Subject: New 400 W servo motor for our axis drives

We build small handling robots and feed axes, and we need our own AC servo motor, with a built-in absolute encoder, to drive their joints. We expect 60,000 a year. It runs on our 200 V three-phase amplifier, which limits its current and also supplies 5 V and a 3.6 V battery.

It must give 400 W: 1.3 Nm at 3,000 rpm, 3.8 Nm peak, and up to 6,000 rpm. That holds on a 250 × 250 × 12 mm aluminium plate in air of 40 °C, within insulation class B. Rotor inertia should stay under 0.55 kg cm². The encoder must resolve 18 bits a turn and keep counting turns on the battery.

The shaft's end carries 245 N sideways and 98 N along the shaft. With both on at 3,000 rpm, the bearings should last 15,000 hours.

The front is the standard 60 mm face: pilot 50 h7, 3 mm high, four M5 screws on a 70 mm circle, shaft 14 h6 ending 30 mm from the face. The M5 screws, with 8.5 mm heads, go in from behind. The motor may be no wider than its flange, except on the socket side, where it must stay within 47 mm of the axis with its transport caps on. It may reach 110 mm behind the face and weigh 1.7 kg.

Our cable sets exist. The power plug has four contacts and M2 screws on a 22 × 11 mm pattern, and comes in two versions, with the cable leaving to the front or to the back. The encoder plug has nine contacts and two M2 screws, 18.4 by 18 mm apart on the diagonal. With both plugs on we need IP65, except where the shaft passes.

Works cost should stay near 85 euros. Our motor factory can pay for dedicated tools at this volume, but has skilled people for only one adjusting station on the line.

The designer's answer:

**What the shaft asks for**

1.3 Nm at 3,000 rpm (314 rad/s) is 408 W, so the drive can be direct. The bearing centres lie 5.6 and 70.6 mm behind the mounting face. The 245 N acts 35.6 mm ahead of the front one, which therefore carries 245 × 100.6 / 65 = 379 N, and the rear one 134 N. The worst bending is at the 14.5 mm relief groove under the rear edge of the front bearing: 8.1 Nm, or 27 MPa. Peak torque adds 7 MPa of shear in the 14 mm end. Trebled for the notch, the bending is 81 MPa, against some 300 MPa of fatigue strength in tempered C45. Strength is no problem; heat, length and bearing life are.

**A short motor in a 60 mm square**

Ferrite magnets give about a third of the flux of neodymium. The 46 mm stack would have to grow to some 138 mm, which breaks both the length and the mass limit, so the magnets are neodymium.

A distributed winding has overlapping end turns of about 15 mm at each end. Twelve teeth with one coil each reach only 6.4 mm past the core, which saves about 17 mm. With the overlapping winding the motor would pass 110 mm.

Torque grows with rotor diameter squared, inertia with its fourth power. A rotor a fifth wider, with its stack shortened for the same torque, would have about 0.65 kg cm². I stay at 34.3 mm: the steel core gives 0.22, the magnets 0.19 and the rest about 0.06, together 0.47 kg cm².

**Torque from 2.7 A**

Each tooth has 44 turns of 0.56 mm wire, and four coils in series make a phase. With eight poles and an estimated flux linkage of 0.057 Wb, torque is 1.5 × 4 × 0.057 × 2.7 × √2 = 1.3 Nm at 2.7 A. Peak torque needs about 8.1 A, within the power socket's 9 A. At 6,000 rpm the same linkage gives about 175 V between lines, but the winding's resistance and inductance need part of the 25 V left below 200 V; that sum is still to be done.

The laminations are M400-50A, stamped and locked sheet to sheet in the die. The core is wound as twelve open segments, then closed and welded outside. A closed ring would need a winding needle in each slot, and room for it that copper can use.

**Getting 55 W out**

2.7 A in 0.246 mm² is 11 A/mm², too much for a winding that stands in air. Copper loses 3 × 2.7² × 1.5 Ω = 33 W cold and about 45 W hot; iron adds an estimated 10 W.

One layout is an aluminium housing with the core shrunk in and the coils potted. It works, but it costs a machined tube, a shrink fit and a potting step. Instead the body is bakelite, moulded straight round the wound stator: housing, insulation and potting in one shot. The cost aim decides this.

The body covers the core by only 1.2 to 1.6 mm. Across about 10,000 mm² of core surface, 55 W drops some 4 K if an alumina filler brings the bakelite to 2 W/m K. At an unfilled 0.3 W/m K it would drop about 26 K. I estimate the winding at 115 °C against class B's 130 °C, so the filler is essential; the parts list says only bakelite and must name it. A nose of the body also lies in a well of the flange and passes heat forward.

**Rotor and bearings**

The magnets see nearly steady flux, so their back iron need not be laminated. Shaft and rotor core are one piece of C45, turned, quenched and tempered, and ground; that saves a stack and a press fit. Two rows of eight arcs are offset by 7.5 degrees against cogging. At 6,000 rpm a 5 g magnet pulls outward with 30 N, 0.13 MPa on its glue, and a glass-fibre wrap backs the glue up.

The front bearing is a 6202. A 6001 would not pass over the 14 mm shaft end. With a rating of 7.65 kN, 379 N gives about 45,000 hours. The rear 6001 carries 134 N sideways and up to 158 N axially, preload included. That is an equivalent load of about 0.34 kN and some 18,000 hours.

The rear bearing is the fixed one, held by circlips and retaining compound. Only 15 mm of shaft then lies between its shoulder and the code disc; with the front bearing fixed it would be 70 mm, and warming would shift the disc more. The front ring slides in the flange against a wave washer with 60 N of preload.

**18 bits behind a warm motor**

A magnetic sensor that sees one cycle a turn would have to split it into 262,144 steps. An optical disc with 512 lines needs each line split only 512 times. At 12.5 mm radius the lines are 0.15 mm apart, and the disc runs 0.4 mm from the detector chip. A ring magnet on the same hub lets two latches count turns on the battery while the optics are off. Latches and processor are not in the model yet.

Tight fits alone would not do: 3 µm of eccentricity is already 0.8 minutes of arc. So the parts have play and are set at the one skilled station. A shim sets the gap, the disc is centred on the turning shaft and glued, and the reading head is shifted within its play, screwed and bonded. The processor stores the error that is left. The encoder stands on 4 mm feet, away from the bracket's heat.

**Screws, seals and sockets**

The corners of the body are recessed, so that the M5 heads pass with at least 0.8 mm to spare along the whole motor. Four long M3 screws clamp bracket, body and flange. They take 6 mm of thread in the flange and lie outside the O-ring.

Flange and bracket are die-cast A380, with fits and joint faces turned. Sealant closes the front joint. The bracket's 1.5 mm O-ring is squeezed by 0.35 mm, and the cover's 2 mm gasket by a fifth.

The power socket's plate lies flush in a pad on the body, and four M2 inserts through its corners take a plug with either cable exit. The encoder socket sits on the moulded cover. A six-wire lead joins it to the main board through a locking plug, with a slack loop held by a fork in the roof. Since the body does not conduct, a copper strap and a brass pin link the earth contact to core and flange.

**Order of assembly and service**

The stator is wound, wired, tested and then moulded. The flange takes the wave washer and the rotor, and the stator is guided over the magnets. Bracket, shaft circlip and tie screws follow, then the gasket, the encoder and the cover. The cover and the main board come off with a screwdriver. A new main board needs the stored corrections measured again. The detector board sits under the disc, so replacing it means setting the encoder anew. A buried winding cannot be repaired, and the bonded rear bearing makes a new bracket the practical spare.

**Check against the brief**

- Torque, speed and class B: to be tested on the stated plate. The winding's estimate lies within the limit; 1.31 Nm against 1.3, and the peak, rest on an estimated linkage, so a field calculation with saturation, and the voltage sum for 6,000 rpm, must come first. The filled bakelite's conductivity is the weak spot.
- Inertia: met, 0.47 kg cm² against 0.55.
- Shaft loads: strength met by calculation, 81 MPa against some 300.
- 15,000 hours: to be tested, since grease life near 105 °C may decide it; the maker's data must first give that life. The calculated fatigue life is lowest at the rear bearing, about 18,000 hours.
- Encoder: 18 bits by layout; accuracy and counting on the battery to be tested.
- Mounting face and M5 access: met, with pilot 50 h7 × 3 mm, 70 mm circle, shaft 14 h6 × 30 mm and 0.8 mm beside the heads.
- Size: met in length and height, 98.6 of 110 mm behind the face over the rear label, and 41.9 of 47 mm from the axis over the power cap. The body is drawn as wide as the flange, 60 mm, so its tolerance must lie inward.
- Mass: 1.5 kg budgeted against 1.7; to be weighed.
- Plugs: screw patterns (22 × 11 and 18.4 × 18 mm) and contact counts (four and nine) met. The power cable's way to the back, beside the encoder plug, is to be tested.
- IP65: to be tested. The shaft passes a plain gap without a lip seal, so the motor should not stand shaft up in the wet.
- Cost: not costed; the 85 euros need a priced parts list. The one-shot body, the one-piece rotor core and the stamped and die-cast parts serve it.
- One adjusting station: only the encoder needs skilled setting, but its time isn't shown. At 60,000 a year, even 4,000 hours leave 4 minutes a motor; if setting takes longer, it must be automated.
- A pull on the shaft draws the disc toward the chip. Above the 60 N preload, the rear bearing's grip and bond must hold it, so those fits need inspection. The bearing's own axial play still narrows the 0.4 mm gap then; reading under a 98 N pull is to be tested.

design.py (build123d, millimetres) builds the pieces and their assembly, and ends with product, the parts list, where each made piece names the folder of its shop programs. Its other words: bodies: what moves as one, the first standing still; joins: how the copies of a body hold; joints: a tree, each at 0 in the pose drawn; flexible: thin and springy; cables: drawn only; order: each copy with the way it comes from, and how far; show: about six seconds of the product at work; stands: false if it is held, hung or bolted down; mounted: what a wall, door or bench holds; carries: the load of its use; yearly: how many are made in a year; spec: the ratings, loads, sizes and flows of such a product; drives: what moves each axis; tools: tool points with their payload; tolerances: datums, sizes and fits that matter, by piece. Part 1 of 2:

FILE: design.py
"""400 W AC servo motor with a 60 mm flange and an 18-bit optical encoder."""

import math
from functools import cache

from build123d import *


# The motor's own frame: z runs along the shaft from the mounting face to the back, y points to the sockets.

# ---- Outline
FRAME = 60
FLANGE_T = 7
BODY_Z = 8.8
BRACKET_Z = 69.8
COVER_Z = 74.5
BACK_Z = 98.5
FLAT_W = 39  # a side of the body, between two corner recesses
RECESS_R = 5.3
EDGE_R = 0.6
RIM_INSET = 0.3  # bracket and cover lie this far inside the body's rear outline
DRAFT = 0.5
SMALL_DRAFT = 1
CAST_DRAFT = 1.5
CORE_DRAFT = 4
LEAD_IN = 0.4
SCREW_OUT, SCREW_ASIDE = 26.3, 16  # each side has one tie screw and one cover screw, mirrored

# ---- Flange, with the standard face of a 60 mm servo motor: pilot 50 h7, four M5 on a 70 circle
FLANGE_R, FLANGE_BLEND, FLANGE_CHAMFER = 3.5, 0.5, 0.3
PILOT_D, PILOT_H, PILOT_CHAMFER = 50, 3, 0.6
MOUNT_CIRCLE, MOUNT_D = 70, 5.8
PASSAGE_D = 16
SPIGOT_D, SPIGOT_PLAY = 39, 0.03
WELL_D, WELL_Z = 55, 7  # round the spigot; the front of the winding lies in it and gives its heat to the flange
SEAT_FLOOR_Z = -1.6
FLOAT_PLAY = 0.02  # the front bearing slides in its seat, G7

# ---- Bearings as bore, outside, width, inner ring's outside: 6202 and 6001
FRONT_BEARING = (15, 35, 11, 21.4)
REAR_BEARING = (12, 28, 8, 17.1)
BEARING_CHAMFER, RACE_DEEP, RACE_PLAY = 0.3, 0.5, 0.03
JOURNAL_TIGHT = 0.005  # both journals k5: 1 to 17 um, which leaves some of the 11 to 25 um of a C3 bearing's clearance
SEAT_PLAY = 0.02  # the rear seat G7, for retaining compound
JOURNAL_K5, FRONT_SEAT_G7, REAR_SEAT_G7 = (0.001, 0.009), (0.009, 0.034), (0.007, 0.028)  # limits over the bearings' own sizes, ISO 286
WAVE_OD, WAVE_ID, WAVE_T, WAVE_H = 34.6, 29, 0.4, 1.7  # 3 high when free: 60 N of preload
FRONT_BEARING_Z = SEAT_FLOOR_Z + WAVE_H
REAR_BEARING_Z = 66.6
REAR_SEAT_Z = REAR_BEARING_Z + REAR_BEARING[2]
BORE_CLIP_T, BORE_CLIP_GROOVE, BORE_CLIP_SLOT = 1.2, 29.4, 1.3  # DIN 472, 28
BORE_CLIP_B, BORE_CLIP_LUG, BORE_CLIP_HOLE, BORE_CLIP_GAP = 2.9, 4.8, 2, 5.4
SHAFT_CLIP_T, SHAFT_CLIP_GROOVE, SHAFT_CLIP_SLOT = 1, 11.5, 1.1  # DIN 471, 12
SHAFT_CLIP_B, SHAFT_CLIP_LUG, SHAFT_CLIP_HOLE, SHAFT_CLIP_GAP, SHAFT_CLIP_WIDE = 1.8, 3.3, 1.7, 3.3, 3.4

# ---- Stator core: twelve segments
TEETH = 12
CORE_INSET = 1.7  # the core's back follows the body's outline, 56.6 across, and carries the heat out to its skin
BORE_D = 35.1
CORE_Z, STACK = 14.8, 46
CORE_END_Z = CORE_Z + STACK
LAMINATION_T = 0.5
LAYERS = round(STACK / LAMINATION_T)
TOOTH_W, SHOE_W = 4.7, 7.4
SHOE_X, NECK_X, YOKE_X = 18, 18.5, 25.2  # along a tooth, from the axis
SLOT_R = 0.5
KEY_AT, KEY_W, KEY_H = 27.1, 1.6, 0.2  # a vee between neighbouring yokes, so shallow that they close from outside
UNWELDED = 4  # sheets at each end: the seams that close the ring stop 2 mm short of the insulators
TIE_NOTCH_D = 5.6
DIMPLES = [(21, 0), (26.75, 3.4)]  # in tooth and yoke, half sheared: each sheet locks into the next
DIMPLE_D, DIMPLE_H, DIMPLE_TIGHT, DIMPLE_PLAY = 1, 0.25, 0.01, 0.2
PEG_AT, PEG_HOLE, PEG_D, PEG_H = 26.5, 1.5, 1.4, 2

# ---- Winding and its insulation, class B (130 C) as a whole
# At 2.7 A and 3,000 rpm, on a 250 x 250 x 12 aluminium plate in air of 40 C, 45 W in the copper and 10 W in the iron
# take the winding to about 115 C, and magnets and bracket to about 105 C.
LINER_T, LINER_PLAY = 0.19, 0.02
LINER_PROUD, LINER_LAP = 2, 1.5  # it laps the insulator at each end of the core, and its own flap along the slot
BRIDGE_H, BRIDGE_R = 2.5, 0.5
CHEEK_T, INNER_CHEEK_H, OUTER_CHEEK_H = 0.95, 4.6, 6.5
PEG_FOOT = (2.4, 3, 1.2)
WIRE_D, WIRE_OD = 0.56, 0.63  # bare, and at most over grade 2 enamel
TURNS_BY_LAYER = (10, 9, 10, 8, 5, 2)  # nested; they fill 74% of the coil's section
TURNS = sum(TURNS_BY_LAYER)  # a phase has 1.5 ohms cold and links 0.057 Wb warm: 1.3 N m at 2.7 A, 3.8 N m at 8.1 A
COIL_X0, COIL_X1, COIL_Y = NECK_X + LINER_T, YOKE_X - LINER_T, TOOTH_W / 2 + LINER_T
COIL_BUILD, COIL_SLOPE = 3.9, 17  # at the yoke, and how it thins toward the shoe
WEDGE_W, WEDGE_TO = 1.4, 19  # resin that closes each slot, and runs on between the cheeks
BURIED_H, BURIED_X = 4, 21.4  # the thin resin between the coils, to that height, and under the board, from that far out, is left off
TERMINAL_X, TERMINAL_Y, TERMINAL_D, TERMINAL_L, TERMINAL_POINT = 26.4, 1.9, 0.8, 6, 0.25
BLOCK_H, BLOCK_W, HORN_H, WRAPS, START_GROOVE = 5, 6.2, 6.7, 2, 0.8

# ---- Connection board and earth
RING_Z = CORE_END_Z + HORN_H
RING_T, RING_R0, RING_R1 = 1, 19.4, 27.8
RING_TAB_X0, RING_TAB_X1, RING_TAB_R = -9.2, 2, 1
TERMINAL_HOLE, TAIL_HOLE, PIN_PROUD = 1.1, 1.1, 0.3
PIN_END_Z = RING_Z + RING_T + PIN_PROUD
EARTH_ANGLE, EARTH_AT, EARTH_D, EARTH_Z = 120, 30.3, 2.1, 5
EARTH_HEAD_D, EARTH_BITE = 2.2, 3  # the pin's thicker rear end, and how far it is driven into the core
EARTH_TIGHT, EARTH_KNURL_L, EARTH_PLAY, EARTH_CHAMFER, EARTH_HOLE_DEEP = 0.01, 3.5, 0.06, 0.3, 4.8
STRAP_T, STRAP_W, STRAP_CURL, STRAP_TIP, STRAP_Z = 0.4, 2.5, 265, 0.42, 66  # 1 mm2 of copper, against the 0.75 of the motor's cable

# ---- Body
PAD_X1, PAD_Y, PAD_Z = 8.2, 32.8, 52.1
NOSE_D, NOSE_PLAY = 54.6, 0.1  # fills the flange's well, but for a film of sealant
FRONT_SEAT_Z, REAR_SEAT_D, REAR_SEAT_DEEP = 8.9, 36, 3.5
NOSE_Z = WELL_Z + NOSE_PLAY
TIE_HOLE = 3.4
POWER_X, POWER_Z = -5.7, 61
INSERT_D, INSERT_L = 3, 3  # M2
POWER_INSERTS = (22, 11)  # for a plug whose cable leaves to the front, or to the back

# ---- Power socket: its face plate lies flush in the pad
POWER_PLATE, POWER_PLATE_R, SEAM = (25.8, 14.8, 1), 0.8, 0.15
POWER_BASE = (18, 8.6, 3.2)
POWER_SHROUD = (15.8, 6.8, 5.8)
SHROUD_WALL, SHROUD_R, SHROUD_KEY = 0.8, 1.2, 1.2
POWER_PITCH, POWER_PIN_D, POWER_PIN_H = 3.7, 0.9, 4.5
TAIL_Y, TAIL_R = 30.6, 0.7

# ---- Rotor: eight poles in two staggered rows
SHAFT_D, SHAFT_OUT, TIP_CHAMFER = 14, 30, 0.5  # 14 h6
FRONT_SHOULDER_D, REAR_SHOULDER_D = 20, 16
ROTOR_CORE_D, ROTOR_D = 27.9, 34.3
COLLAR_D, COLLAR_Z = 29, 13.3  # stops the magnets; the holes that balance each rotor are left off
POLES, ROWS, STAGGER = 8, 2, 7.5
MAGNET_T, MAGNET_EDGE, MAGNET_ARC = 3, 2.2, 40
MAGNET_L = STACK / ROWS
HUB_SEAT_D, SHIM_Z, SHAFT_END_Z = 7, 76.7, 80.6
END_TAP_D, END_TAP_DEEP, END_DRILL_D, END_DRILL_DEEP = 3, 7, 2.5, 9
CENTRE_D, CENTRE_DEEP = 3.4, 2.9  # centre hole for grinding
RELIEF_W, RELIEF_DEEP = 1, 0.25

# ---- Rear bracket
BRACKET_T, BRACKET_EDGE_R = COVER_Z - BRACKET_Z, 0.3
BOSS_D, BOSS_Z = 34.4, 63.2
REAR_SPIGOT_H = 2.4
BACK_BOSS_D, BACK_BOSS_Z, BACK_HOLE_D = 32, 76.2, 24
TRAY_INSET, CHANNEL_DEEP, CHANNEL_R, CHANNEL_DRAFT = 1.2, 2.2, 0.5, 2  # takes the gasket and the cover's lip
TRAY_D, TRAY_DEEP = 45, 1.4  # the encoder stands on this
TRAY_Z = COVER_Z - TRAY_DEEP
ORING_BORE, ORING_CORD, GROOVE_W, GROOVE_DEEP = 48, 1.5, 2, 1.15
GASKET_T, GASKET_HOLE_D, GASKET_PLAY = 2, 45.4, 0.2

# ---- Encoder cover
COVER_H = BACK_Z - COVER_Z
COVER_FLAT_W, COVER_STEP, COVER_STEP_R = 25, 22.8, 3.4
COVER_WALL = 2.4
COVER_EDGE_R = 0.4
LEDGE_H, EAR_FROM, EAR_T, LEDGE_EDGE_R = 4.5, 4.7, 3, 0.3
NOTCH, NOTCH_ON_FLAT, NOTCH_IN_RECESS = (0.8, 0.8, 0.5), 14.6, 25  # in the rim, on both sides of each ledge
LIP_H, LIP_PLAY = 0.6, 0.25  # squeezes the gasket by a fifth
DECK_X0, DECK_X1, DECK_Y = -3.7, 21, 31.9
DECK_EAVES_Y, DECK_EAVES_H, DECK_BRIDGE_Y = 28.2, 1.5, 29.9
SIGNAL_X, SIGNAL_Z = 9, 86
WINDOW_W, WINDOW_FROM, WINDOW_TO, WINDOW_R, WINDOW_FLOOR_Y = 15.4, 6.9, 19.8, 2.5, 19
SIGNAL_INSERTS, INSERT_HOLE_DEEP = (18.4, 18), 3.3  # for the plug's screws
GATE_MARK_D, GATE_MARK_DEEP = 2.4, 0.3

# ---- Encoder socket
SIGNAL_BASE, SIGNAL_BASE_R = (21, 19, 1), 6
SIGNAL_SHROUD = (17, 12.6, 4.2)
SIGNAL_NECK_H, SIGNAL_NECK_PLAY = 3.4, 0.3
SIGNAL_PINS, SIGNAL_PITCH, SIGNAL_ROWS = 9, 1.2, 3  # staggered in two rows
SIGNAL_PIN_W, SIGNAL_PIN_H, SIGNAL_TAIL_Y = 0.5, 3.5, 25

# ---- Caps, as rows of height, length, width, corner radius
CAP_ROOM, CAP_GRIP, CAP_TIP_D = 0.1, 0.2, 4.2  # inside
POWER_CAP = [(5.4, 18.4, 9, 2), (6.4, 17.8, 8.5, 2.1), (7, 16.4, 7.5, 2.2), (7.4, 13.4, 6.2, 2.2), (7.8, 9.2, 5.2, 2.1), (8.3, 5.8, 4.2, 1.8), (8.8, 3.6, 3, 1.3), (9.05, 1.4, 1.2, 0.5)]
SIGNAL_CAP = [(3.9, 19.4, 14.8, 2.2), (4.9, 18.8, 14.2, 2.3), (5.5, 17.3, 12.8, 2.6), (5.8, 14, 10.4, 2.8), (6.1, 9.4, 7.6, 2.8), (6.5, 5.8, 5.2, 2.2), (7.1, 3.5, 3.3, 1.5), (7.4, 1.3, 1.2, 0.5)]
CAP_FLARE = 2

# ---- Encoder
ENCODER_D, ENCODER_SCREW_AT = 46, 19.6
ENCODER_SCREWS, FIRST_ENCODER_SCREW = 3, 90
TRIM, ENCODER_HOLE = 0.5, 2.7  # the play within which the whole reading head is shifted on to the tracks
FOOT_D, FOOT_H = 5.4, 4
HOUSING_T, HOUSING_STEP, HOUSING_HOLE_D = 2.2, 1, 14
SKIRT_H, SKIRT_WALL = 2.6, 1.4
CLOCK_ANGLE, CLOCK_D, CLOCK_H = 30, 2.5, 1.5
FLOOR_Z = TRAY_Z + FOOT_H + HOUSING_T
HOLDER_WALL, HOLDER_PLAY, HOLDER_KEY = 1.4, 0.3, (2, 1)
COLUMN_D, ROOT_R = 5.2, 0.6
MAIN_Z, MAIN_T, DETECTOR_T = 89.4, 1.2, 1
# The fine track has 512 lines, 0.15 apart, each split in 512. The LED's beam is parallel within 1.5 degrees: 0.02 of blur across the gap.
TRACK_AT, READ_GAP = 12.5, 0.4
CHIP = (7, 5, 0.9)
DISC_Z = FLOOR_Z + DETECTOR_T + CHIP[2] + READ_GAP
SHIM_D, SHIM_T = 13, 0.2  # DIN 988; picked for each motor, in steps of 0.05, to give that gap
HUB_Z = SHIM_Z + SHIM_T
LED_D, LED_RIM_D, LED_RIM_H, LED_CAN_H, LED_LIFT = 4.7, 5.4, 0.3, 4.5, 0.6  # TO-46
LENS_D, LENS_H = 4, 0.8
LED_LEGS, LED_LEG, LED_PITCH, LED_HOLE = 2.8, 0.45, 2.54, 0.8
LED_TUBE_D, LED_TUBE_H, LED_SHELF_W, LED_PLAY = 7.8, 5.6, 15, 0.1
BOARD_PEG_D, BOARD_PEG_HOLE, BOARD_PEG_AT, DETECTOR_PEG_AT = 1.3, 1.4, (5.6, -13.2), (10, -10.2)
DETECTOR_W, DETECTOR_Y, DETECTOR_R, DETECTOR_CORNER = 24, -8, 21.3, 1
DETECTOR_SCREW_AT, DETECTOR_BOSS_D, DETECTOR_BOSS_H, TAPPING_HOLE, DETECTOR_HOLE = (8.8, -16.2), 4.6, 3.4, 1.75, 2.4
HEADER_PINS, HEADER_PITCH, HEADER_Y = 8, 1.27, -18.9
HEADER_PIN, HEADER_BAR, HEADER_PROUD, HEADER_HOLE, HEADER_SLOT = 0.4, (2.1, 1), 0.8, 0.65, (11.4, 2.8)
STRIP, STRIP_DEEP, HEADER_IN = (10.6, 2, 4.4), 3.8, 3  # the header's socket, under the main board
HUB_D, HUB_RIM_D, HUB_RIM_T, HUB_BORE_DEEP, HUB_PLAY, HUB_END_Z, HUB_HOLE = 11, 14.6, 1.2, 4.2, 0.02, 85, 3.2
DISC_D, DISC_BORE, DISC_T = 31, 10, 1
DISC_PLAY = 0.4  # room to centre the tracks; the bore locates nothing
COUNTER_D, COUNTER_BORE, COUNTER_T, COUNTER_EDGE_R, COUNTER_PLAY, COUNTER_Z = 12, 6, 2, 0.2, 0.12, 82.9  # the magnet by which turns are counted
JACK_AT, JACK, JACK_WALL = (-10, -3), (5.35, 8, 4.2), 0.5  # Pico-Clasp, six ways, mouth toward -x
PLUG_OUT, PLUG_IN, PLUG_TIGHT, PLUG_PITCH, LEAD_WIRES, LEAD_WIRE_D = 2, 3.5, 0.04, 1, 6, 0.7
LOOP_Z, LOOP_R, LOOP_Y = 94.2, 5, 10  # the lead's slack loop, three wires wide and two deep
FORK, FORK_X = (3, 1.2, 3.6), -2  # two prongs in the cover's roof, which hold the lead

# ---- Screws as thread, length, head diameter, head height
TIE_SCREW = (3, 73, 5.5, 2)
TIE_SHANK_D, TIE_THREAD_L = 2.7, 10
COVER_SCREW = (3, 10, 5.6, 2.4)  # the disc hub's too
ENCODER_SCREW = (2, 20, 4, 1.6)
DETECTOR_SCREW = (2.2, 6.5, 4.2, 1.83)
CROSS_SHARE = 0.7  # a recess's depth, of the head's height
WASHER_D, WASHER_W, WASHER_T, WASHER_SPLIT = 5.7, 1.3, 0.8, 0.2  # DIN 127 B
PLAIN_D, PLAIN_BORE, PLAIN_T = 6, 3.2, 0.5  # ISO 7092

# ---- Labels, without their print
LABEL_T, LABEL_R = 0.1, 1
HEAT_LABEL_SIDE, HEAT_LABEL_R, HEAT_LABEL_AT = 14.4, 0.4, (-1.8, 27.3)
RATING_LABEL, RATING_LABEL_Z = (24, 28), 26.3
IMPACT_LABEL, IMPACT_LABEL_AT = (20.4, 17.2), (2.5, 14.4)

BELOW = (Align.CENTER, Align.CENTER, Align.MAX)
ABOVE = (Align.CENTER, Align.CENTER, Align.MIN)
FLIP = Rot(180, 0, 0)


def tan(angle):
    return math.tan(math.radians(angle))


def polar(radius, angle):
    return radius * math.cos(math.radians(angle)), radius * math.sin(math.radians(angle))


def spun(x, y, angle):
    return polar(math.hypot(x, y), angle + math.degrees(math.atan2(y, x)))


def pinwheel(x, y):
    return [(x, y), (-y, x), (-x, -y), (y, -x)]


def level(z):
    return Plane.XY.offset(z)


def upright(x, y, z):
    """A plane on the socket side: its normal is +y, its x the motor's."""
    return Plane(origin=(x, y, z), x_dir=(1, 0, 0), z_dir=(0, 1, 0))


PITCH_ANGLE = 360 / TEETH
TOOTH_ANGLES = [PITCH_ANGLE * k for k in range(TEETH)]
CORE_ENDS = [Pos(0, 0, CORE_Z) * FLIP, Pos(0, 0, CORE_END_Z)]
MOUNT_HOLES = pinwheel(*polar(MOUNT_CIRCLE / 2, 45))
TIE_SCREWS = pinwheel(SCREW_ASIDE, SCREW_OUT)
COVER_SCREWS = pinwheel(SCREW_OUT, SCREW_ASIDE)
ENCODER_SCREW_SPOTS = [polar(ENCODER_SCREW_AT, FIRST_ENCODER_SCREW + 360 / ENCODER_SCREWS * k) for k in range(ENCODER_SCREWS)]
DETECTOR_SCREW_SPOTS = [(side * DETECTOR_SCREW_AT[0], DETECTOR_SCREW_AT[1]) for side in (-1, 1)]
BOARD_PEG_SPOTS = [(side * BOARD_PEG_AT[0], BOARD_PEG_AT[1]) for side in (-1, 1)]
DETECTOR_PEG_SPOTS = [(side * DETECTOR_PEG_AT[0], DETECTOR_PEG_AT[1]) for side in (-1, 1)]
HEADER_SPOTS = [((k - (HEADER_PINS - 1) / 2) * HEADER_PITCH, HEADER_Y) for k in range(HEADER_PINS)]
LED_SPOTS = [(side * LED_PITCH / 2, -TRACK_AT) for side in (-1, 1)]
CLOCK_SPOT = polar(ENCODER_SCREW_AT, CLOCK_ANGLE)
EARTH_SPOT = polar(EARTH_AT, EARTH_ANGLE)
POWER_PIN_XS = [(k - 1.5) * POWER_PITCH for k in range(4)]  # earth, U, V, W
TAIL_SPOTS = [(POWER_X + x, TAIL_Y) for x in POWER_PIN_XS]
TERMINAL_SPOTS = [(TERMINAL_X, side * TERMINAL_Y) for side in (1, -1)]  # start and finish of a coil
SIGNAL_PIN_SPOTS = [((k - SIGNAL_PINS // 2) * SIGNAL_PITCH, (k % 2 - 0.5) * SIGNAL_ROWS) for k in range(SIGNAL_PINS)]
POWER_INSERT_SPOTS = [(POWER_X + a * POWER_INSERTS[0] / 2, POWER_Z + b * POWER_INSERTS[1] / 2) for a in (-1, 1) for b in (-1, 1)]
SIGNAL_INSERT_SPOTS = [(SIGNAL_X + a * SIGNAL_INSERTS[0] / 2, SIGNAL_Z + a * SIGNAL_INSERTS[1] / 2) for a in (-1, 1)]


def body_inset(z):
    """How far the body's draft has drawn its outline in at that depth."""
    return (BRACKET_Z - z) * tan(DRAFT)


def cross_outline(inset=0):
    """The motor's section: a square with a recess over each mounting screw."""
    half, arm = FRAME / 2 - inset, FLAT_W / 2 - inset
    with BuildSketch() as outline:
        Rectangle(2 * half, 2 * half)
        with Locations(*pinwheel(arm + half / 2, arm + half / 2)):
            RectangleRounded(half, half, RECESS_R + inset, mode=Mode.SUBTRACT)
        fillet([v for v in outline.vertices() if max(abs(v.X), abs(v.Y)) > half - 0.01], EDGE_R)
    return outline.sketch


def stepped_outline(inset=0):
    """The cover's section: the same, with a further recess over each of the eight screws."""
    half, arm = FRAME / 2 - RIM_INSET - inset, FLAT_W / 2 - RIM_INSET - inset
    flat, step = COVER_FLAT_W / 2 - inset, COVER_STEP - inset
    with BuildSketch() as outline:
        Rectangle(2 * half, 2 * half)
        with Locations(*pinwheel(arm + half / 2, arm + half / 2)):
            RectangleRounded(half, half, RECESS_R + RIM_INSET + inset, mode=Mode.SUBTRACT)
        with Locations(*pinwheel(step + half / 2, flat + half / 2), *pinwheel(flat + half / 2, step + half / 2)):
            RectangleRounded(half, half, COVER_STEP_R + inset, mode=Mode.SUBTRACT)
        tips = [v for v in outline.vertices() if max(abs(v.X), abs(v.Y)) > half - 0.01]
        shoulders = [v for v in outline.vertices() if min(abs(v.X), abs(v.Y)) > arm]
        fillet(tips + shoulders, EDGE_R)
    return outline.sketch


def drafted(sketch, amount, angle):
    """A sketch extruded with sides that lean inward."""
    base = Plane(sketch.faces()[0])
    with BuildPart() as prism:
        extrude(sketch, amount=amount)
        sides = [f for f in prism.faces() if abs(f.normal_at().dot(base.z_dir)) < 0.5]
        draft(sides, base, math.copysign(angle, amount))
    return prism.part


def turned(points):
    """A section of radii and depths, to be revolved about z."""
    with BuildSketch(Plane.XZ) as section:
        Polygon(*points, align=None)
    return section.sketch


def bore_section(d, mouth, floor, lead=LEAD_IN):
    """A bore with a lead-in at its mouth."""
    way = math.copysign(lead, floor - mouth)
    return turned([(0, mouth), (d / 2 + lead, mouth), (d / 2, mouth + way), (d / 2, floor), (0, floor)])


# ======== Flange and bracket


def flange_plate(stock=0):
    """The square plate, and the step that carries on the body's outline."""
    with BuildPart() as plate:
        with BuildSketch():
            RectangleRounded(FRAME, FRAME, FLANGE_R)
        extrude(amount=BODY_Z + stock, taper=CAST_DRAFT)
        arm = FLAT_W / 2 - body_inset(BODY_Z)
        with BuildSketch(level(BODY_Z + stock)):
            with Locations(*pinwheel(arm + FRAME / 4, arm + FRAME / 4)):
                RectangleRounded(FRAME / 2, FRAME / 2, RECESS_R + body_inset(BODY_Z))
        extrude(amount=FLANGE_T - BODY_Z - stock, taper=CORE_DRAFT, mode=Mode.SUBTRACT)
        fillet([e for e in plate.edges().filter_by_position(Axis.Z, FLANGE_T - 0.01, FLANGE_T + 0.01) if e.is_interior], FLANGE_BLEND)
    return plate.part


def make_flange():
    spigot = (SPIGOT_D - SPIGOT_PLAY) / 2
    with BuildPart() as flange:
        add(flange_plate())
        chamfer(flange.faces().sort_by(Axis.Z)[0].edges(), FLANGE_CHAMFER)
        revolve(turned([(0, -PILOT_H), (PILOT_D / 2 - PILOT_CHAMFER, -PILOT_H), (PILOT_D / 2, PILOT_CHAMFER - PILOT_H), (PILOT_D / 2, 0), (0, 0)]))
        revolve(turned([(spigot - LEAD_IN, BODY_Z), (spigot, BODY_Z - LEAD_IN), (spigot, WELL_Z), (WELL_D / 2, WELL_Z), (WELL_D / 2, BODY_Z)]), mode=Mode.SUBTRACT)
        revolve(bore_section(FRONT_BEARING[1] + FLOAT_PLAY, BODY_Z, SEAT_FLOOR_Z), mode=Mode.SUBTRACT)
        revolve(bore_section(PASSAGE_D, -PILOT_H, 0), mode=Mode.SUBTRACT)
        for spots, d in ((MOUNT_HOLES, MOUNT_D), (TIE_SCREWS, TIE_SCREW[0])):  # the second are M3
            with Locations(*[Pos(x, y) * FLIP for x, y in spots]):
                CounterSinkHole(d / 2, d / 2 + FLANGE_CHAMFER, FRAME, 90)
        with Locations((*EARTH_SPOT, BODY_Z)):
            CounterSinkHole((EARTH_D - EARTH_TIGHT) / 2, EARTH_D / 2 + LEAD_IN, EARTH_HOLE_DEEP, 90)  # the earth pin also clocks the body
    return flange.part


def bracket_plate(stock=0):
    """The rim, with the encoder's seat and, round that, the channel for gasket and cover. Its front face is z = 0."""
    with BuildPart() as plate:
        add(drafted(cross_outline(RIM_INSET), BRACKET_T, CAST_DRAFT))
        fillet(plate.faces().sort_by(Axis.Z)[-1].edges(), BRACKET_EDGE_R)
        add(drafted(level(BRACKET_T) * stepped_outline(TRAY_INSET), -CHANNEL_DEEP, CHANNEL_DRAFT), mode=Mode.SUBTRACT)
        fillet(plate.faces().filter_by(Plane.XY).sort_by(Axis.Z)[1].edges(), CHANNEL_R)
        with BuildSketch(level(BRACKET_T - CHANNEL_DEEP)):
            Circle(TRAY_D / 2)
        extrude(amount=CHANNEL_DEEP - TRAY_DEEP + stock, taper=CHANNEL_DRAFT)
    return plate.part


def make_bracket():
    nose, back = BOSS_Z - BRACKET_Z, BACK_BOSS_Z - BRACKET_Z
    spigot, clip = (REAR_SEAT_D - SPIGOT_PLAY) / 2, REAR_BEARING_Z - BRACKET_Z
    with BuildPart() as bracket:
        add(bracket_plate())
        revolve(turned([(0, nose), (BOSS_D / 2 - LEAD_IN, nose), (BOSS_D / 2, nose + LEAD_IN), (BOSS_D / 2, -REAR_SPIGOT_H - spigot + BOSS_D / 2), (spigot, -REAR_SPIGOT_H), (spigot, 0), (0, 0)]))
        revolve(turned([(0, 0), (BACK_BOSS_D / 2, 0), (BACK_BOSS_D / 2, back - LEAD_IN), (BACK_BOSS_D / 2 - LEAD_IN, back), (0, back)]))
        revolve(bore_section(REAR_BEARING[1] + SEAT_PLAY, nose, REAR_SEAT_Z - BRACKET_Z), mode=Mode.SUBTRACT)
        Hole(BACK_HOLE_D / 2)
        with Locations((0, 0, clip)):
            Cylinder(BORE_CLIP_GROOVE / 2, BORE_CLIP_SLOT, align=BELOW, mode=Mode.SUBTRACT)
        with BuildSketch():
            Circle(ORING_BORE / 2 + GROOVE_W)
            Circle(ORING_BORE / 2, mode=Mode.SUBTRACT)
        extrude(amount=GROOVE_DEEP, mode=Mode.SUBTRACT)
        with Locations(*TIE_SCREWS):
            Hole(TIE_HOLE / 2)
        with Locations(*COVER_SCREWS):
            Hole(COVER_SCREW[0] / 2)  # M3
        with Locations(*ENCODER_SCREW_SPOTS):
            Hole(ENCODER_SCREW[0] / 2)  # M2
        with Locations(CLOCK_SPOT):
            Hole(CLOCK_D / 2)
    return bracket.part


def make_o_ring():
    with BuildPart() as ring:
        Torus((ORING_BORE + ORING_CORD) / 2, ORING_CORD / 2)
    return ring.part


def make_gasket():
    with BuildPart() as gasket:
        with BuildSketch():
            add(stepped_outline(TRAY_INSET + GASKET_PLAY))
            Circle(GASKET_HOLE_D / 2, mode=Mode.SUBTRACT)
        extrude(amount=GASKET_T)
    return gasket.part


# ======== Stator. A segment's pieces have their origin on the motor's axis, with the tooth along x.


def core_outline():
    with BuildSketch() as outline:
        add(cross_outline(CORE_INSET))
        with Locations(*TIE_SCREWS):
            Circle(TIE_NOTCH_D / 2, mode=Mode.SUBTRACT)
        fillet([v for v in outline.vertices() if any(abs(math.dist((v.X, v.Y), spot) - TIE_NOTCH_D / 2) < 0.01 for spot in TIE_SCREWS)], SLOT_R)
    return outline.sketch


def lamination(tooth):
    """One sheet of that tooth's segment. The three teeth of a quarter differ only in their backs."""
    flank = [(BORE_D / 4, SHOE_W / 2), (SHOE_X, SHOE_W / 2), (NECK_X, TOOTH_W / 2), (YOKE_X, TOOTH_W / 2), (YOKE_X, YOKE_X * tan(PITCH_ANGLE / 2))]
    joint = [(KEY_AT - KEY_W / 2, 0), (KEY_AT, KEY_H), (KEY_AT + KEY_W / 2, 0), (FRAME, 0)]
    right = [*[(x, -y) for x, y in flank], *[spun(x, y, -PITCH_ANGLE / 2) for x, y in joint]]
    left = [*flank, *[spun(x, y, PITCH_ANGLE / 2) for x, y in joint]]
    with BuildPart() as sheet:
        with BuildSketch() as outline:
            Polygon(*right, *left[::-1], align=None)
            fillet([v for v in outline.vertices() if abs(abs(v.Y) - TOOTH_W / 2) < 0.01], SLOT_R)
            add(core_outline(), rotation=-TOOTH_ANGLES[tooth], mode=Mode.INTERSECT)
            Circle(BORE_D / 2, mode=Mode.SUBTRACT)
            with Locations((PEG_AT, 0)):
                Circle(PEG_HOLE / 2, mode=Mode.SUBTRACT)
            if TOOTH_ANGLES[tooth] == EARTH_ANGLE % 90:
                with Locations((EARTH_AT, 0)):
                    Circle((EARTH_D + EARTH_PLAY) / 2, mode=Mode.SUBTRACT)
        extrude(amount=LAMINATION_T)
        with Locations(*DIMPLES):
            Cylinder(DIMPLE_D / 2, DIMPLE_H, align=ABOVE, mode=Mode.SUBTRACT)
            with Locations((0, 0, LAMINATION_T)):
                Cylinder((DIMPLE_D + DIMPLE_TIGHT) / 2, DIMPLE_H, align=ABOVE)
    return sheet.part


def make_flat_lamination():
    return lamination(0)


def make_lobed_lamination():
    return lamination(1)


def make_notched_lamination():
    return lamination(2)


def liner_folds():
    """The corners of the film's middle line: lip, shoe, tooth, yoke, and the flap that the lip laps."""
    half = LINER_T / 2

    def over_coil(x, gap):
        return x, COIL_Y + COIL_BUILD - (COIL_X1 - x) * tan(COIL_SLOPE) + (gap + half) / math.cos(math.radians(COIL_SLOPE))

    shoe, tooth, yoke, flap_end = COIL_X0 - half, COIL_Y - half, COIL_X1 + half, COIL_X0 + WIRE_OD / 2
    lip = LINER_T + LINER_PLAY
    return [over_coil(flap_end + LINER_LAP, lip), over_coil(shoe, lip), (shoe, tooth), (yoke, tooth), over_coil(yoke, 0), over_coil(flap_end, 0)]


def make_liner():
    """Creased film that closes round one side of a coil, against the core and the next phase. Flap and lip are held open for winding."""
    with BuildPart() as liner:
        with BuildSketch():
            with BuildLine():
                FilletPolyline(*liner_folds(), radius=SLOT_R - LINER_T / 2)
            trace(line_width=LINER_T)
        extrude(amount=STACK / 2 + LINER_PROUD, both=True)
    return liner.part


def cheek_half(x):
    """A cheek ends short of its neighbours, so that the resin flows between them."""
    return x * tan(PITCH_ANGLE / 2) - WEDGE_W / 2 / math.cos(math.radians(PITCH_ANGLE / 2))


def cheek_outline(x0, x1):
    with BuildSketch() as outline:
        Polygon((x0, -cheek_half(x0)), (x1, -cheek_half(x1)), (x1, cheek_half(x1)), (x0, cheek_half(x0)), align=None)
    return outline.sketch


def flared_bore():
    """The bore, as it widens beyond an end of the core, which is z = 0."""
    length = STACK / 4
    with BuildPart() as bore:
        Cone(BORE_D / 2, BORE_D / 2 + length * tan(SMALL_DRAFT), length, align=ABOVE)
    return bore.part


def inner_cheek(taper):
    with BuildPart() as cheek:
        extrude(cheek_outline(BORE_D / 3, NECK_X), amount=INNER_CHEEK_H, taper=taper)
    return cheek.part


def outer_cheek(taper):
    """It follows the coil's end, and has a foot for the peg."""
    with BuildPart() as cheek:
        with BuildSketch():
            with Locations((YOKE_X, 0)):
                Rectangle(CHEEK_T, 2 * cheek_half(YOKE_X), align=(Align.MIN, Align.CENTER))
        extrude(amount=OUTER_CHEEK_H, taper=taper)
        fillet(cheek.faces().sort_by(Axis.Z)[-1].edges().filter_by(Axis.X), COIL_BUILD)
        with Locations((YOKE_X + CHEEK_T / 2, 0)):
            Box(PEG_FOOT[0] - CHEEK_T / 2, *PEG_FOOT[1:], align=(Align.MIN, Align.CENTER, Align.MIN))
    return cheek.part


def terminal_block(taper):
    """The rear outer cheek, which carries the connection board."""
    with BuildPart() as block:
        with BuildSketch():
            add(cheek_outline(YOKE_X, FRAME))
            Circle(RING_R1, mode=Mode.INTERSECT)
        extrude(amount=HORN_H, taper=taper)
    return block.part


def bobbin_half():
    """A rounded bridge as wide as the tooth, the inner cheek, and a peg into the core, whose end face is z = 0."""
    with BuildPart() as half:
        with BuildSketch(Plane.YZ.offset(NECK_X - CHEEK_T / 2)) as bridge:
            Rectangle(TOOTH_W, BRIDGE_H, align=(Align.CENTER, Align.MIN))
            fillet(bridge.vertices().group_by(Axis.Y)[-1], BRIDGE_R)
        extrude(amount=YOKE_X - NECK_X + CHEEK_T)
        add(inner_cheek(DRAFT))
        add(flared_bore(), mode=Mode.SUBTRACT)
        with Locations((PEG_AT, 0)):
            Cylinder(PEG_D / 2, PEG_H, align=BELOW)
        chamfer(half.edges().sort_by(Axis.Z)[0], SHAFT_CHAMFER / 2)
    return half.part


def make_insulator():
    with BuildPart() as insulator:
        add(bobbin_half())
        add(outer_cheek(DRAFT))
    return insulator.part


def dimple_room():
    """Grooves for the last sheet's dimples, which also keep the insulator from turning."""
    width = DIMPLE_D + DIMPLE_PLAY
    with BuildPart() as room:
        with BuildSketch():
            with Locations(*[(x + width / 2, y) for x, y in DIMPLES]):
                SlotOverall(2 * width, width)
        extrude(amount=DIMPLE_H + DIMPLE_PLAY / 2)
    return room.part


def make_terminal_pin():
    with BuildPart() as pin:
        Cylinder(TERMINAL_D / 2, TERMINAL_L, align=BELOW)
        chamfer(pin.edges().filter_by(GeomType.CIRCLE), TERMINAL_POINT)
    return pin.part


def terminal_pins():
    """The two pins that are moulded into a rear insulator."""
    with BuildPart() as pins:
        with Locations(*[(x, y, PIN_END_Z - CORE_END_Z) for x, y in TERMINAL_SPOTS]):
            add(make_terminal_pin())
    return pins.part


def make_terminal_insulator():
    with BuildPart() as insulator:
        add(bobbin_half())
        add(terminal_block(DRAFT))
        with Locations((TERMINAL_X, 0, BLOCK_H)):  # room for the wire's ends, between two horns
            Box(BLOCK_W, BLOCK_W, HORN_H, align=ABOVE, mode=Mode.SUBTRACT)
        add(terminal_pins(), mode=Mode.SUBTRACT)
        with Locations((YOKE_X, 0, BRIDGE_H)):  # the coil's start runs down this groove, clear of the upper layers
            Box(2 * START_GROOVE, START_GROOVE, BLOCK_H, align=ABOVE, mode=Mode.SUBTRACT)
        add(dimple_room(), mode=Mode.SUBTRACT)
    return insulator.part


def coil_bundle(spread=0):
    """The outside of a coil. It thickens toward the yoke as the slot widens."""
    build = COIL_BUILD + spread * tan(COIL_SLOPE)
    with BuildPart() as bundle:
        with BuildSketch(Plane.YZ.offset(COIL_X1 + spread)):
            RectangleRounded(2 * (COIL_Y + build), STACK + 2 * (BRIDGE_H + build), BRIDGE_R + build)
        extrude(amount=COIL_X0 - COIL_X1 - 2 * spread, taper=COIL_SLOPE)
    return bundle.part


def coil_ends():
    """Start and finish, each wrapped round its terminal pin."""
    with BuildPart() as ends:
        with Locations(*[(x, y, STACK / 2 + BLOCK_H) for x, y in TERMINAL_SPOTS]):
            Cylinder(TERMINAL_D / 2 + WIRE_OD, WRAPS * WIRE_OD, align=ABOVE)
            with Locations(Location((0, 0, WIRE_OD), (0, -90, 0))):
                Cylinder(WIRE_OD / 2, TERMINAL_X - COIL_X1 + WIRE_OD, align=ABOVE)
    return ends.part


def make_coil():
    with BuildPart() as coil:
        add(coil_bundle())
        with BuildSketch(Plane.YZ):
            RectangleRounded(2 * COIL_Y, STACK + 2 * BRIDGE_H, BRIDGE_R)
        extrude(amount=FRAME, mode=Mode.SUBTRACT)
        fillet([edge for face in coil.faces().filter_by(Plane.YZ) for edge in face.edges()], SLOT_R - LINER_T)
        add(coil_ends())
        with Locations(*TERMINAL_SPOTS):
            Hole(TERMINAL_D / 2)
    return coil.part


def ring_outline():
    """A ring, with a tab that reaches out to the socket's face plate."""
    tab = PAD_Y - POWER_PLATE[2]
    with BuildSketch() as outline:
        Circle(RING_R1)
        with Locations((RING_TAB_X0, tab)):
            RectangleRounded(RING_TAB_X1 - RING_TAB_X0, tab - RING_R0, RING_TAB_R, align=(Align.MIN, Align.MAX))
        fillet([v for v in outline.vertices() if abs(math.hypot(v.X, v.Y) - RING_R1) < 0.01 and v.Y > RING_R0], RING_TAB_R)
        Circle(RING_R0, mode=Mode.SUBTRACT)
    return outline.sketch


def make_connection_board():
    """Joins four coils in series for each phase, and the phases in a star."""
    with BuildPart() as board:
        with BuildSketch():
            add(ring_outline())
            with PolarLocations(0, TEETH), Locations(*TERMINAL_SPOTS):
                Circle(TERMINAL_HOLE / 2, mode=Mode.SUBTRACT)
            with Locations(*TAIL_SPOTS[1:]):
                Circle(TAIL_HOLE / 2, mode=Mode.SUBTRACT)
        extrude(amount=RING_T)
    return board.part


def earth_pin_section():
    shank, head, step, end = EARTH_D / 2, EARTH_HEAD_D / 2, CORE_END_Z - EARTH_BITE - EARTH_Z, PIN_END_Z - EARTH_Z
    return [(0, 0), (shank - EARTH_CHAMFER, 0), (shank, EARTH_CHAMFER), (shank, step), (head, step + EARTH_CHAMFER), (head, end - EARTH_CHAMFER), (head - EARTH_CHAMFER, end), (0, end)]


def make_earth_pin():
    """It runs through the core. One knurl bites into the bare edges of the last sheets, the other into the flange."""
    with BuildPart() as pin:
        revolve(turned(earth_pin_section()))
    return pin.part


STRAP_EYES = (EARTH_HEAD_D / 2, POWER_PIN_D / 2)
STRAP_L = math.sqrt(math.dist(EARTH_SPOT, TAIL_SPOTS[0]) ** 2 - (STRAP_EYES[0] - STRAP_EYES[1]) ** 2)
STRAP_TURN = math.degrees(math.atan2(TAIL_Y - EARTH_SPOT[1], TAIL_SPOTS[0][0] - EARTH_SPOT[0]) + math.atan2(STRAP_EYES[0] - STRAP_EYES[1], STRAP_L))


def make_earth_strap():
    """Joins the socket's earth contact to the earth pin, on which its origin lies. Each end is curled and crimped."""
    pin, tail = (radius + STRAP_T / 2 for radius in STRAP_EYES)
    with BuildPart() as strap:
        with BuildSketch():
            with BuildLine():
                web = Line((0, -pin), (STRAP_L, -pin))
                for eye in (JernArc(web @ 0, (-1, 0), pin, -STRAP_CURL), JernArc(web @ 1, (1, 0), tail, STRAP_CURL)):
                    Line(eye @ 1, eye @ 1 + (eye % 1) * STRAP_TIP)
            trace(line_width=STRAP_T)
        extrude(amount=STRAP_W)
    return strap.part


def shroud(length, width, height):
    """A socket's collar, with a key on one long side."""
    with BuildPart() as collar:
        with BuildSketch():
            RectangleRounded(length, width, SHROUD_R)
            RectangleRounded(length - 2 * SHROUD_WALL, width - 2 * SHROUD_WALL, SHROUD_R - SHROUD_WALL, mode=Mode.SUBTRACT)
            with Locations((0, width / 2 - SHROUD_WALL)):
                Rectangle(SHROUD_KEY, SHROUD_KEY)
        extrude(amount=height)
    return collar.part


def make_power_contact():
    """A pin whose tail turns back, toward the connection board."""
    low = TAIL_Y - PAD_Y
    with BuildPart() as contact:
        with BuildLine():
            FilletPolyline((0, 0, POWER_PIN_H), (0, 0, low), (0, POWER_Z - PIN_END_Z, low), radius=TAIL_R)
        with BuildSketch(level(POWER_PIN_H)):
            Circle(POWER_PIN_D / 2)
        sweep()
    return contact.part


def power_socket_foot():
    with BuildPart() as foot:
        with BuildSketch():
            RectangleRounded(*POWER_PLATE[:2], POWER_PLATE_R)
        extrude(amount=-POWER_PLATE[2])
        Box(*POWER_BASE, align=BELOW)
    return foot.part


def make_power_socket():
    with BuildPart() as socket:
        add(power_socket_foot())
        chamfer(socket.edges().group_by(Axis.Z)[-1], SEAM)
        add(shroud(*POWER_SHROUD))
        with GridLocations(*POWER_INSERTS, 2, 2):
            Hole(INSERT_D / 2)
        with Locations(*[(x, 0) for x in POWER_PIN_XS]):
            add(make_power_contact(), mode=Mode.SUBTRACT)
    return socket.part


def make_insert():
    with BuildPart() as insert:
        Cylinder(INSERT_D / 2, INSERT_L, align=BELOW)
        Hole(1)  # M2
    return insert.part


def body_block(stock=0):
    """The body's outside, with the nose in front and the pad for the power socket."""
    with BuildPart() as block:
        add(drafted(level(BRACKET_Z) * cross_outline(), BODY_Z - BRACKET_Z, DRAFT))
        with BuildSketch(level(BODY_Z)):
            Circle(NOSE_D / 2)
        extrude(amount=NOSE_Z - BODY_Z, taper=CORE_DRAFT)
        with BuildSketch(level(BRACKET_Z)):
            with Locations((-FLAT_W / 2, FRAME / 2 - CORE_INSET)):
                Rectangle(FLAT_W / 2 + PAD_X1, FRAME / 4, align=(Align.MIN, Align.MIN))
        extrude(amount=PAD_Z - BRACKET_Z, taper=DRAFT)
        split(bisect_by=upright(0, PAD_Y, 0), keep=Keep.BOTTOM)
        if stock:
            extrude(block.faces().sort_by(Axis.Z)[-1], amount=stock)
    return block.part

@cache
def wound_stator():
    """The room of all that the resin buries: core, coils, insulators, board, earth, socket and inserts.
    The resin that creeps into the slots, between the wires and round their ends is left off"""
    with BuildPart() as tooth:
        with Locations((0, 0, CORE_Z + STACK / 2)):
            add(coil_bundle(LINER_T))
        for end, cheek in zip(CORE_ENDS, (outer_cheek(0), terminal_block(0))):
            with Locations(end):
                add([inner_cheek(0), cheek])
        with Locations((BURIED_X, 0, CORE_END_Z)):
            Box(YOKE_X - BURIED_X, BLOCK_W, HORN_H, align=(Align.MIN, Align.CENTER, Align.MIN))
        with Locations(*[(x, y, PIN_END_Z) for x, y in TERMINAL_SPOTS]):
            Cylinder(TERMINAL_D / 2, TERMINAL_L, align=BELOW)
    with BuildPart() as stator:
        extrude(level(CORE_Z) * core_outline(), amount=STACK)
        with Locations((0, 0, CORE_Z + STACK / 2)):
            Cylinder(YOKE_X + CHEEK_T, STACK + 2 * BURIED_H)
        with PolarLocations(0, TEETH):
            add(tooth.part)
        with Locations((0, 0, CORE_Z + STACK / 2)), PolarLocations(WEDGE_TO, TEETH, PITCH_ANGLE / 2):
            Box(NECK_X / 2, WEDGE_W, STACK + 2 * INNER_CHEEK_H, align=(Align.MAX, Align.CENTER, Align.CENTER), mode=Mode.SUBTRACT)
        extrude(level(RING_Z) * ring_outline(), amount=RING_T)
        with Locations((*EARTH_SPOT, EARTH_Z)):
            add(make_earth_pin())
        with Locations(Location((*EARTH_SPOT, STRAP_Z), STRAP_TURN)):
            add(make_earth_strap())
        with Locations(upright(POWER_X, PAD_Y, POWER_Z)):
            with Locations(*[(x, 0) for x in POWER_PIN_XS]):
                add(make_power_contact())
            add(power_socket_foot())
        with Locations(*[upright(x, PAD_Y, z) for x, z in POWER_INSERT_SPOTS]):
            Cylinder(INSERT_D / 2, INSERT_L, align=BELOW)
    return stator.part


def make_body():
    with BuildPart() as body:
        add(body_block())
        add(wound_stator(), mode=Mode.SUBTRACT)
        Hole(BORE_D / 2)
        with Locations(*CORE_ENDS):
            add(flared_bore(), mode=Mode.SUBTRACT)
        revolve(bore_section(SPIGOT_D, NOSE_Z, FRONT_SEAT_Z), mode=Mode.SUBTRACT)
        revolve(bore_section(REAR_SEAT_D, BRACKET_Z, BRACKET_Z - REAR_SEAT_DEEP), mode=Mode.SUBTRACT)
        with Locations(*TIE_SCREWS):
            Hole(TIE_HOLE / 2)
    return body.part


# ======== Rotor

FRONT_JOURNAL_D = FRONT_BEARING[0] + JOURNAL_TIGHT
REAR_JOURNAL_D = REAR_BEARING[0] + JOURNAL_TIGHT
FRONT_SHOULDER_Z = FRONT_BEARING_Z + FRONT_BEARING[2]
# Each step of the shaft: diameter, from, to
SHAFT_STEPS = [
    (SHAFT_D, -SHAFT_OUT, -PILOT_H),
    (FRONT_JOURNAL_D, -PILOT_H, FRONT_SHOULDER_Z),
    (FRONT_SHOULDER_D, FRONT_SHOULDER_Z, COLLAR_Z),
    (COLLAR_D, COLLAR_Z, CORE_Z),
    (ROTOR_CORE_D, CORE_Z, CORE_END_Z),
    (REAR_SHOULDER_D, CORE_END_Z, REAR_BEARING_Z),
    (REAR_JOURNAL_D, REAR_BEARING_Z, SHIM_Z),
    (HUB_SEAT_D - HUB_PLAY, SHIM_Z, SHAFT_END_Z),
]
# Each groove: root diameter, from, to
SHAFT_GROOVES = [
    (FRONT_BEARING[0] - 2 * RELIEF_DEEP, FRONT_SHOULDER_Z - RELIEF_W, FRONT_SHOULDER_Z),
    (REAR_BEARING[0] - 2 * RELIEF_DEEP, REAR_BEARING_Z, REAR_BEARING_Z + RELIEF_W),
    (SHAFT_CLIP_GROOVE, REAR_SEAT_Z, REAR_SEAT_Z + SHAFT_CLIP_SLOT),
]
SHAFT_CHAMFER = 0.3


def make_shaft():
    """Shaft and rotor core in one piece."""
    with BuildPart() as shaft:
        revolve(turned([(0, -SHAFT_OUT), *[(d / 2, z) for d, start, end in SHAFT_STEPS for z in (start, end)], (0, SHAFT_END_Z)]))
        steps = shaft.faces().filter_by(Plane.XY).sort_by(Axis.Z)
        chamfer(steps[0].edges(), TIP_CHAMFER)
        steps = shaft.faces().filter_by(Plane.XY).sort_by(Axis.Z)
        chamfer([step.outer_wire().edge() for step in steps[1:]], SHAFT_CHAMFER)
        for root, start, end in SHAFT_GROOVES:
            revolve(turned([(root / 2, start), (ROTOR_D / 2, start), (ROTOR_D / 2, end), (root / 2, end)]), mode=Mode.SUBTRACT)
        revolve(turned([(0, -SHAFT_OUT), (CENTRE_D / 2, -SHAFT_OUT), (0, CENTRE_DEEP - SHAFT_OUT)]), mode=Mode.SUBTRACT)
        with Locations((0, 0, SHAFT_END_Z)):
            Hole(END_TAP_D / 2, END_TAP_DEEP)  # M3
            Hole(END_DRILL_D / 2, END_DRILL_DEEP)
        revolve(turned([(0, SHAFT_END_Z), (CENTRE_D / 2, SHAFT_END_Z), (0, SHAFT_END_Z - CENTRE_DEEP)]), mode=Mode.SUBTRACT)
    return shaft.part


def magnet_section():
    """An arc that thins toward its edges, against cogging."""
    root, half = ROTOR_CORE_D / 2, MAGNET_ARC / 2
    with BuildSketch() as section:
        with BuildLine():
            seat = ThreePointArc(polar(root, -half), (root, 0), polar(root, half))
            crown = ThreePointArc(polar(root + MAGNET_EDGE, -half), (root + MAGNET_T, 0), polar(root + MAGNET_EDGE, half))
            Line(seat @ 0, crown @ 0)
            Line(seat @ 1, crown @ 1)
        make_face()
    return section.sketch


def make_magnet():
    with BuildPart() as magnet:
        extrude(magnet_section(), amount=MAGNET_L, dir=(0, 0, 1))
    return magnet.part


def make_wrap():
    """Glass fibre wound wet over both rows; its resin fills the valleys between the poles."""
    with BuildPart() as wrap:
        for row in range(ROWS):
            with BuildSketch(level(row * MAGNET_L)):
                Circle(ROTOR_D / 2)
                Circle(ROTOR_CORE_D / 2 + MAGNET_EDGE / 2, mode=Mode.SUBTRACT)
                with PolarLocations(0, POLES, row * STAGGER):
                    add(magnet_section(), mode=Mode.SUBTRACT)
            extrude(amount=MAGNET_L)
    return wrap.part


def make_inner_ring(bore, outside, width, between):
    with BuildPart() as ring:
        Cylinder(between / 2, width, align=ABOVE)
        Hole(bore / 2)
        revolve(turned(race(between / 2, width, RACE_PLAY)), mode=Mode.SUBTRACT)
    return ring.part


def make_outer_ring(bore, outside, width, between):
    """With the balls and seals, whose track runs in the inner ring's race."""
    with BuildPart() as ring:
        Cylinder(outside / 2, width, align=ABOVE)
        chamfer(ring.edges().filter_by(GeomType.CIRCLE), BEARING_CHAMFER)
        Hole(between / 2 + RACE_PLAY)
        revolve(turned(race(between / 2, width, 0)))
    return ring.part


def race(radius, width, play):
    near, far = width / 3 - play, 2 * width / 3 + play
    return [(radius - RACE_DEEP - play, near), (radius + RACE_DEEP, near), (radius + RACE_DEEP, far), (radius - RACE_DEEP - play, far)]


def wave(radius):
    rise = (WAVE_H - WAVE_T) / 2
    return Edge.make_spline([(*polar(radius, a), rise + rise * math.cos(math.radians(3 * a))) for a in range(0, 360, 10)], periodic=True)


def make_wave_washer():
    with BuildPart() as washer:
        extrude(Face.make_surface_from_curves(wave(WAVE_ID / 2), wave(WAVE_OD / 2)), amount=WAVE_T, dir=(0, 0, 1))
    return washer.part


def make_bore_clip():
    outer = BORE_CLIP_GROOVE / 2
    reach, across = outer - BORE_CLIP_LUG + BORE_CLIP_HOLE, BORE_CLIP_GAP / 2 + BORE_CLIP_HOLE
    turn = math.asin(across / reach)
    with BuildPart() as ring:
        with BuildSketch() as flat:
            Circle(outer + BORE_CLIP_B)
            with Locations((0, -0.2 * BORE_CLIP_B)):
                Circle(outer - 0.8 * BORE_CLIP_B, mode=Mode.SUBTRACT)
            with Locations(Rot(0, 0, math.degrees(turn))), Locations((-BORE_CLIP_GAP / 4, -outer)):
                Rectangle(2 * BORE_CLIP_HOLE + BORE_CLIP_GAP / 2, 2 * BORE_CLIP_LUG)
            mirror(about=Plane.YZ)
            Circle(outer, mode=Mode.INTERSECT)
            Rectangle(BORE_CLIP_GAP, 2 * outer, align=(Align.CENTER, Align.MAX), mode=Mode.SUBTRACT)
            fillet(flat.vertices(), 0.2 * BORE_CLIP_B)
            with Locations(*[(side * across, -reach * math.cos(turn)) for side in (-1, 1)]):
                Circle(BORE_CLIP_HOLE / 2, mode=Mode.SUBTRACT)
        extrude(amount=BORE_CLIP_T)
    return ring.part


def make_shaft_clip():
    inner, across = SHAFT_CLIP_GROOVE / 2, (SHAFT_CLIP_GAP + SHAFT_CLIP_WIDE) / 2
    down = math.sqrt((inner + SHAFT_CLIP_LUG - SHAFT_CLIP_HOLE) ** 2 - across**2)
    with BuildPart() as ring:
        with BuildSketch() as flat:
            with Locations((0, 0.2 * SHAFT_CLIP_B)):
                Circle(inner + 0.8 * SHAFT_CLIP_B)
            with Locations((-across, -0.6 * inner), (across, -0.6 * inner)):
                Rectangle(SHAFT_CLIP_WIDE, inner + SHAFT_CLIP_LUG, align=(Align.CENTER, Align.MAX))
            Circle(inner + SHAFT_CLIP_LUG, mode=Mode.INTERSECT)
            Circle(inner, mode=Mode.SUBTRACT)
            Rectangle(SHAFT_CLIP_GAP, inner + 2 * SHAFT_CLIP_LUG, align=(Align.CENTER, Align.MAX), mode=Mode.SUBTRACT)
            fillet(flat.vertices(), 0.15 * SHAFT_CLIP_B)
            with Locations((-across, -down), (across, -down)):
                Circle(SHAFT_CLIP_HOLE / 2, mode=Mode.SUBTRACT)
        extrude(amount=SHAFT_CLIP_T)
    return ring.part


# ======== Encoder

HUB_SPIGOT_D, HUB_NOSE_D = DISC_BORE - DISC_PLAY, COUNTER_BORE - COUNTER_PLAY
HUB_L, HUB_FACE, HUB_STEP = HUB_END_Z - HUB_Z, DISC_Z - HUB_Z, COUNTER_Z - HUB_Z
HOLDER_BORE = ENCODER_D - 2 * HOLDER_WALL
HOLDER_H = MAIN_Z - FLOOR_Z


def make_hub():
    rim = HUB_FACE - HUB_RIM_T
    with BuildPart() as hub:
        steps = [(HUB_D, 0, rim), (HUB_RIM_D, rim, HUB_FACE), (HUB_SPIGOT_D, HUB_FACE, HUB_STEP), (HUB_NOSE_D, HUB_STEP, HUB_L)]
        revolve(turned([(0, 0), *[(d / 2, z) for d, start, end in steps for z in (start, end)], (0, HUB_L)]))
        chamfer([face.outer_wire().edge() for face in hub.faces().filter_by(Plane.XY).sort_by(Axis.Z)[-2:]], SHAFT_CHAMFER)
        revolve(bore_section(HUB_SEAT_D, 0, HUB_BORE_DEEP), mode=Mode.SUBTRACT)
        Hole(HUB_HOLE / 2)
    return hub.part


def make_disc():
    with BuildPart() as disc:
        Cylinder(DISC_D / 2, DISC_T, align=ABOVE)
        Hole(DISC_BORE / 2)
    return disc.part


def make_shim():
    with BuildPart() as shim:
        Cylinder(SHIM_D / 2, SHIM_T, align=ABOVE)
        Hole(HUB_SEAT_D / 2)
    return shim.part


def make_counter_magnet():
    with BuildPart() as magnet:
        Cylinder(COUNTER_D / 2, COUNTER_T, align=ABOVE)
        Hole(COUNTER_BORE / 2)
        fillet(magnet.edges().filter_by(GeomType.CIRCLE), COUNTER_EDGE_R)
    return magnet.part


def make_detector_chip():
    with BuildPart() as chip:
        Box(*CHIP, align=ABOVE)
    return chip.part


def make_encoder_housing():
    """A floor on four feet, three screwed and one pegged, which keep the bracket's heat from the boards. Its underside is z = 0."""
    with BuildPart() as housing:
        Cylinder(ENCODER_D / 2, HOUSING_T - HOUSING_STEP, align=ABOVE)
        with BuildSketch(level(HOUSING_T - HOUSING_STEP)):
            Circle((HOLDER_BORE - HOLDER_PLAY) / 2)
            with Locations((HOLDER_BORE / 2, 0)):
                Rectangle(2 * (HOLDER_KEY[1] + HOLDER_PLAY), HOLDER_KEY[0] + HOLDER_PLAY, mode=Mode.SUBTRACT)  # clocks the holder
        extrude(amount=HOUSING_STEP)
        Cylinder(BACK_BOSS_D / 2 + SKIRT_WALL, SKIRT_H, align=BELOW)
        fillet(housing.edges().filter_by_position(Axis.Z, 0, 0).filter_by(GeomType.CIRCLE).sort_by(SortBy.RADIUS)[0], ROOT_R)
        with BuildSketch():
            with Locations(*ENCODER_SCREW_SPOTS, CLOCK_SPOT):
                Circle(FOOT_D / 2)
        extrude(amount=-FOOT_H, taper=SMALL_DRAFT)
        with Locations((*CLOCK_SPOT, -FOOT_H)):
            Cylinder((CLOCK_D - TRIM) / 2, CLOCK_H, align=BELOW)
        chamfer(housing.edges().sort_by(Axis.Z)[0], SHAFT_CHAMFER)
        with Locations((*CLOCK_SPOT, HOUSING_T)):
            Hole(ENCODER_HOLE / 2, HOUSING_T + FOOT_H - SKIRT_WALL)  # cores the fourth foot out
        with Locations(*[(x, y, HOUSING_T) for x, y in DETECTOR_PEG_SPOTS]):
            Cylinder(BOARD_PEG_D / 2, DETECTOR_T, align=ABOVE)
        chamfer(housing.edges().group_by(Axis.Z)[-1], SHAFT_CHAMFER)
        with Locations(*DETECTOR_SCREW_SPOTS):
            Cylinder(DETECTOR_BOSS_D / 2, DETECTOR_BOSS_H, align=BELOW)
            Hole(TAPPING_HOLE / 2)
        Cylinder((BACK_BOSS_D + TRIM) / 2, FOOT_H, align=BELOW, mode=Mode.SUBTRACT)
        Hole(HOUSING_HOLE_D / 2)
        with Locations(*ENCODER_SCREW_SPOTS):
            Hole(ENCODER_HOLE / 2)
        with BuildSketch(level(HOUSING_T)):
            with Locations((0, HEADER_Y)):
                RectangleRounded(*HEADER_SLOT, ROOT_R)  # room for the header's soldered ends
        extrude(amount=-HOUSING_STEP - HEADER_PROUD / 4, mode=Mode.SUBTRACT)
    return housing.part
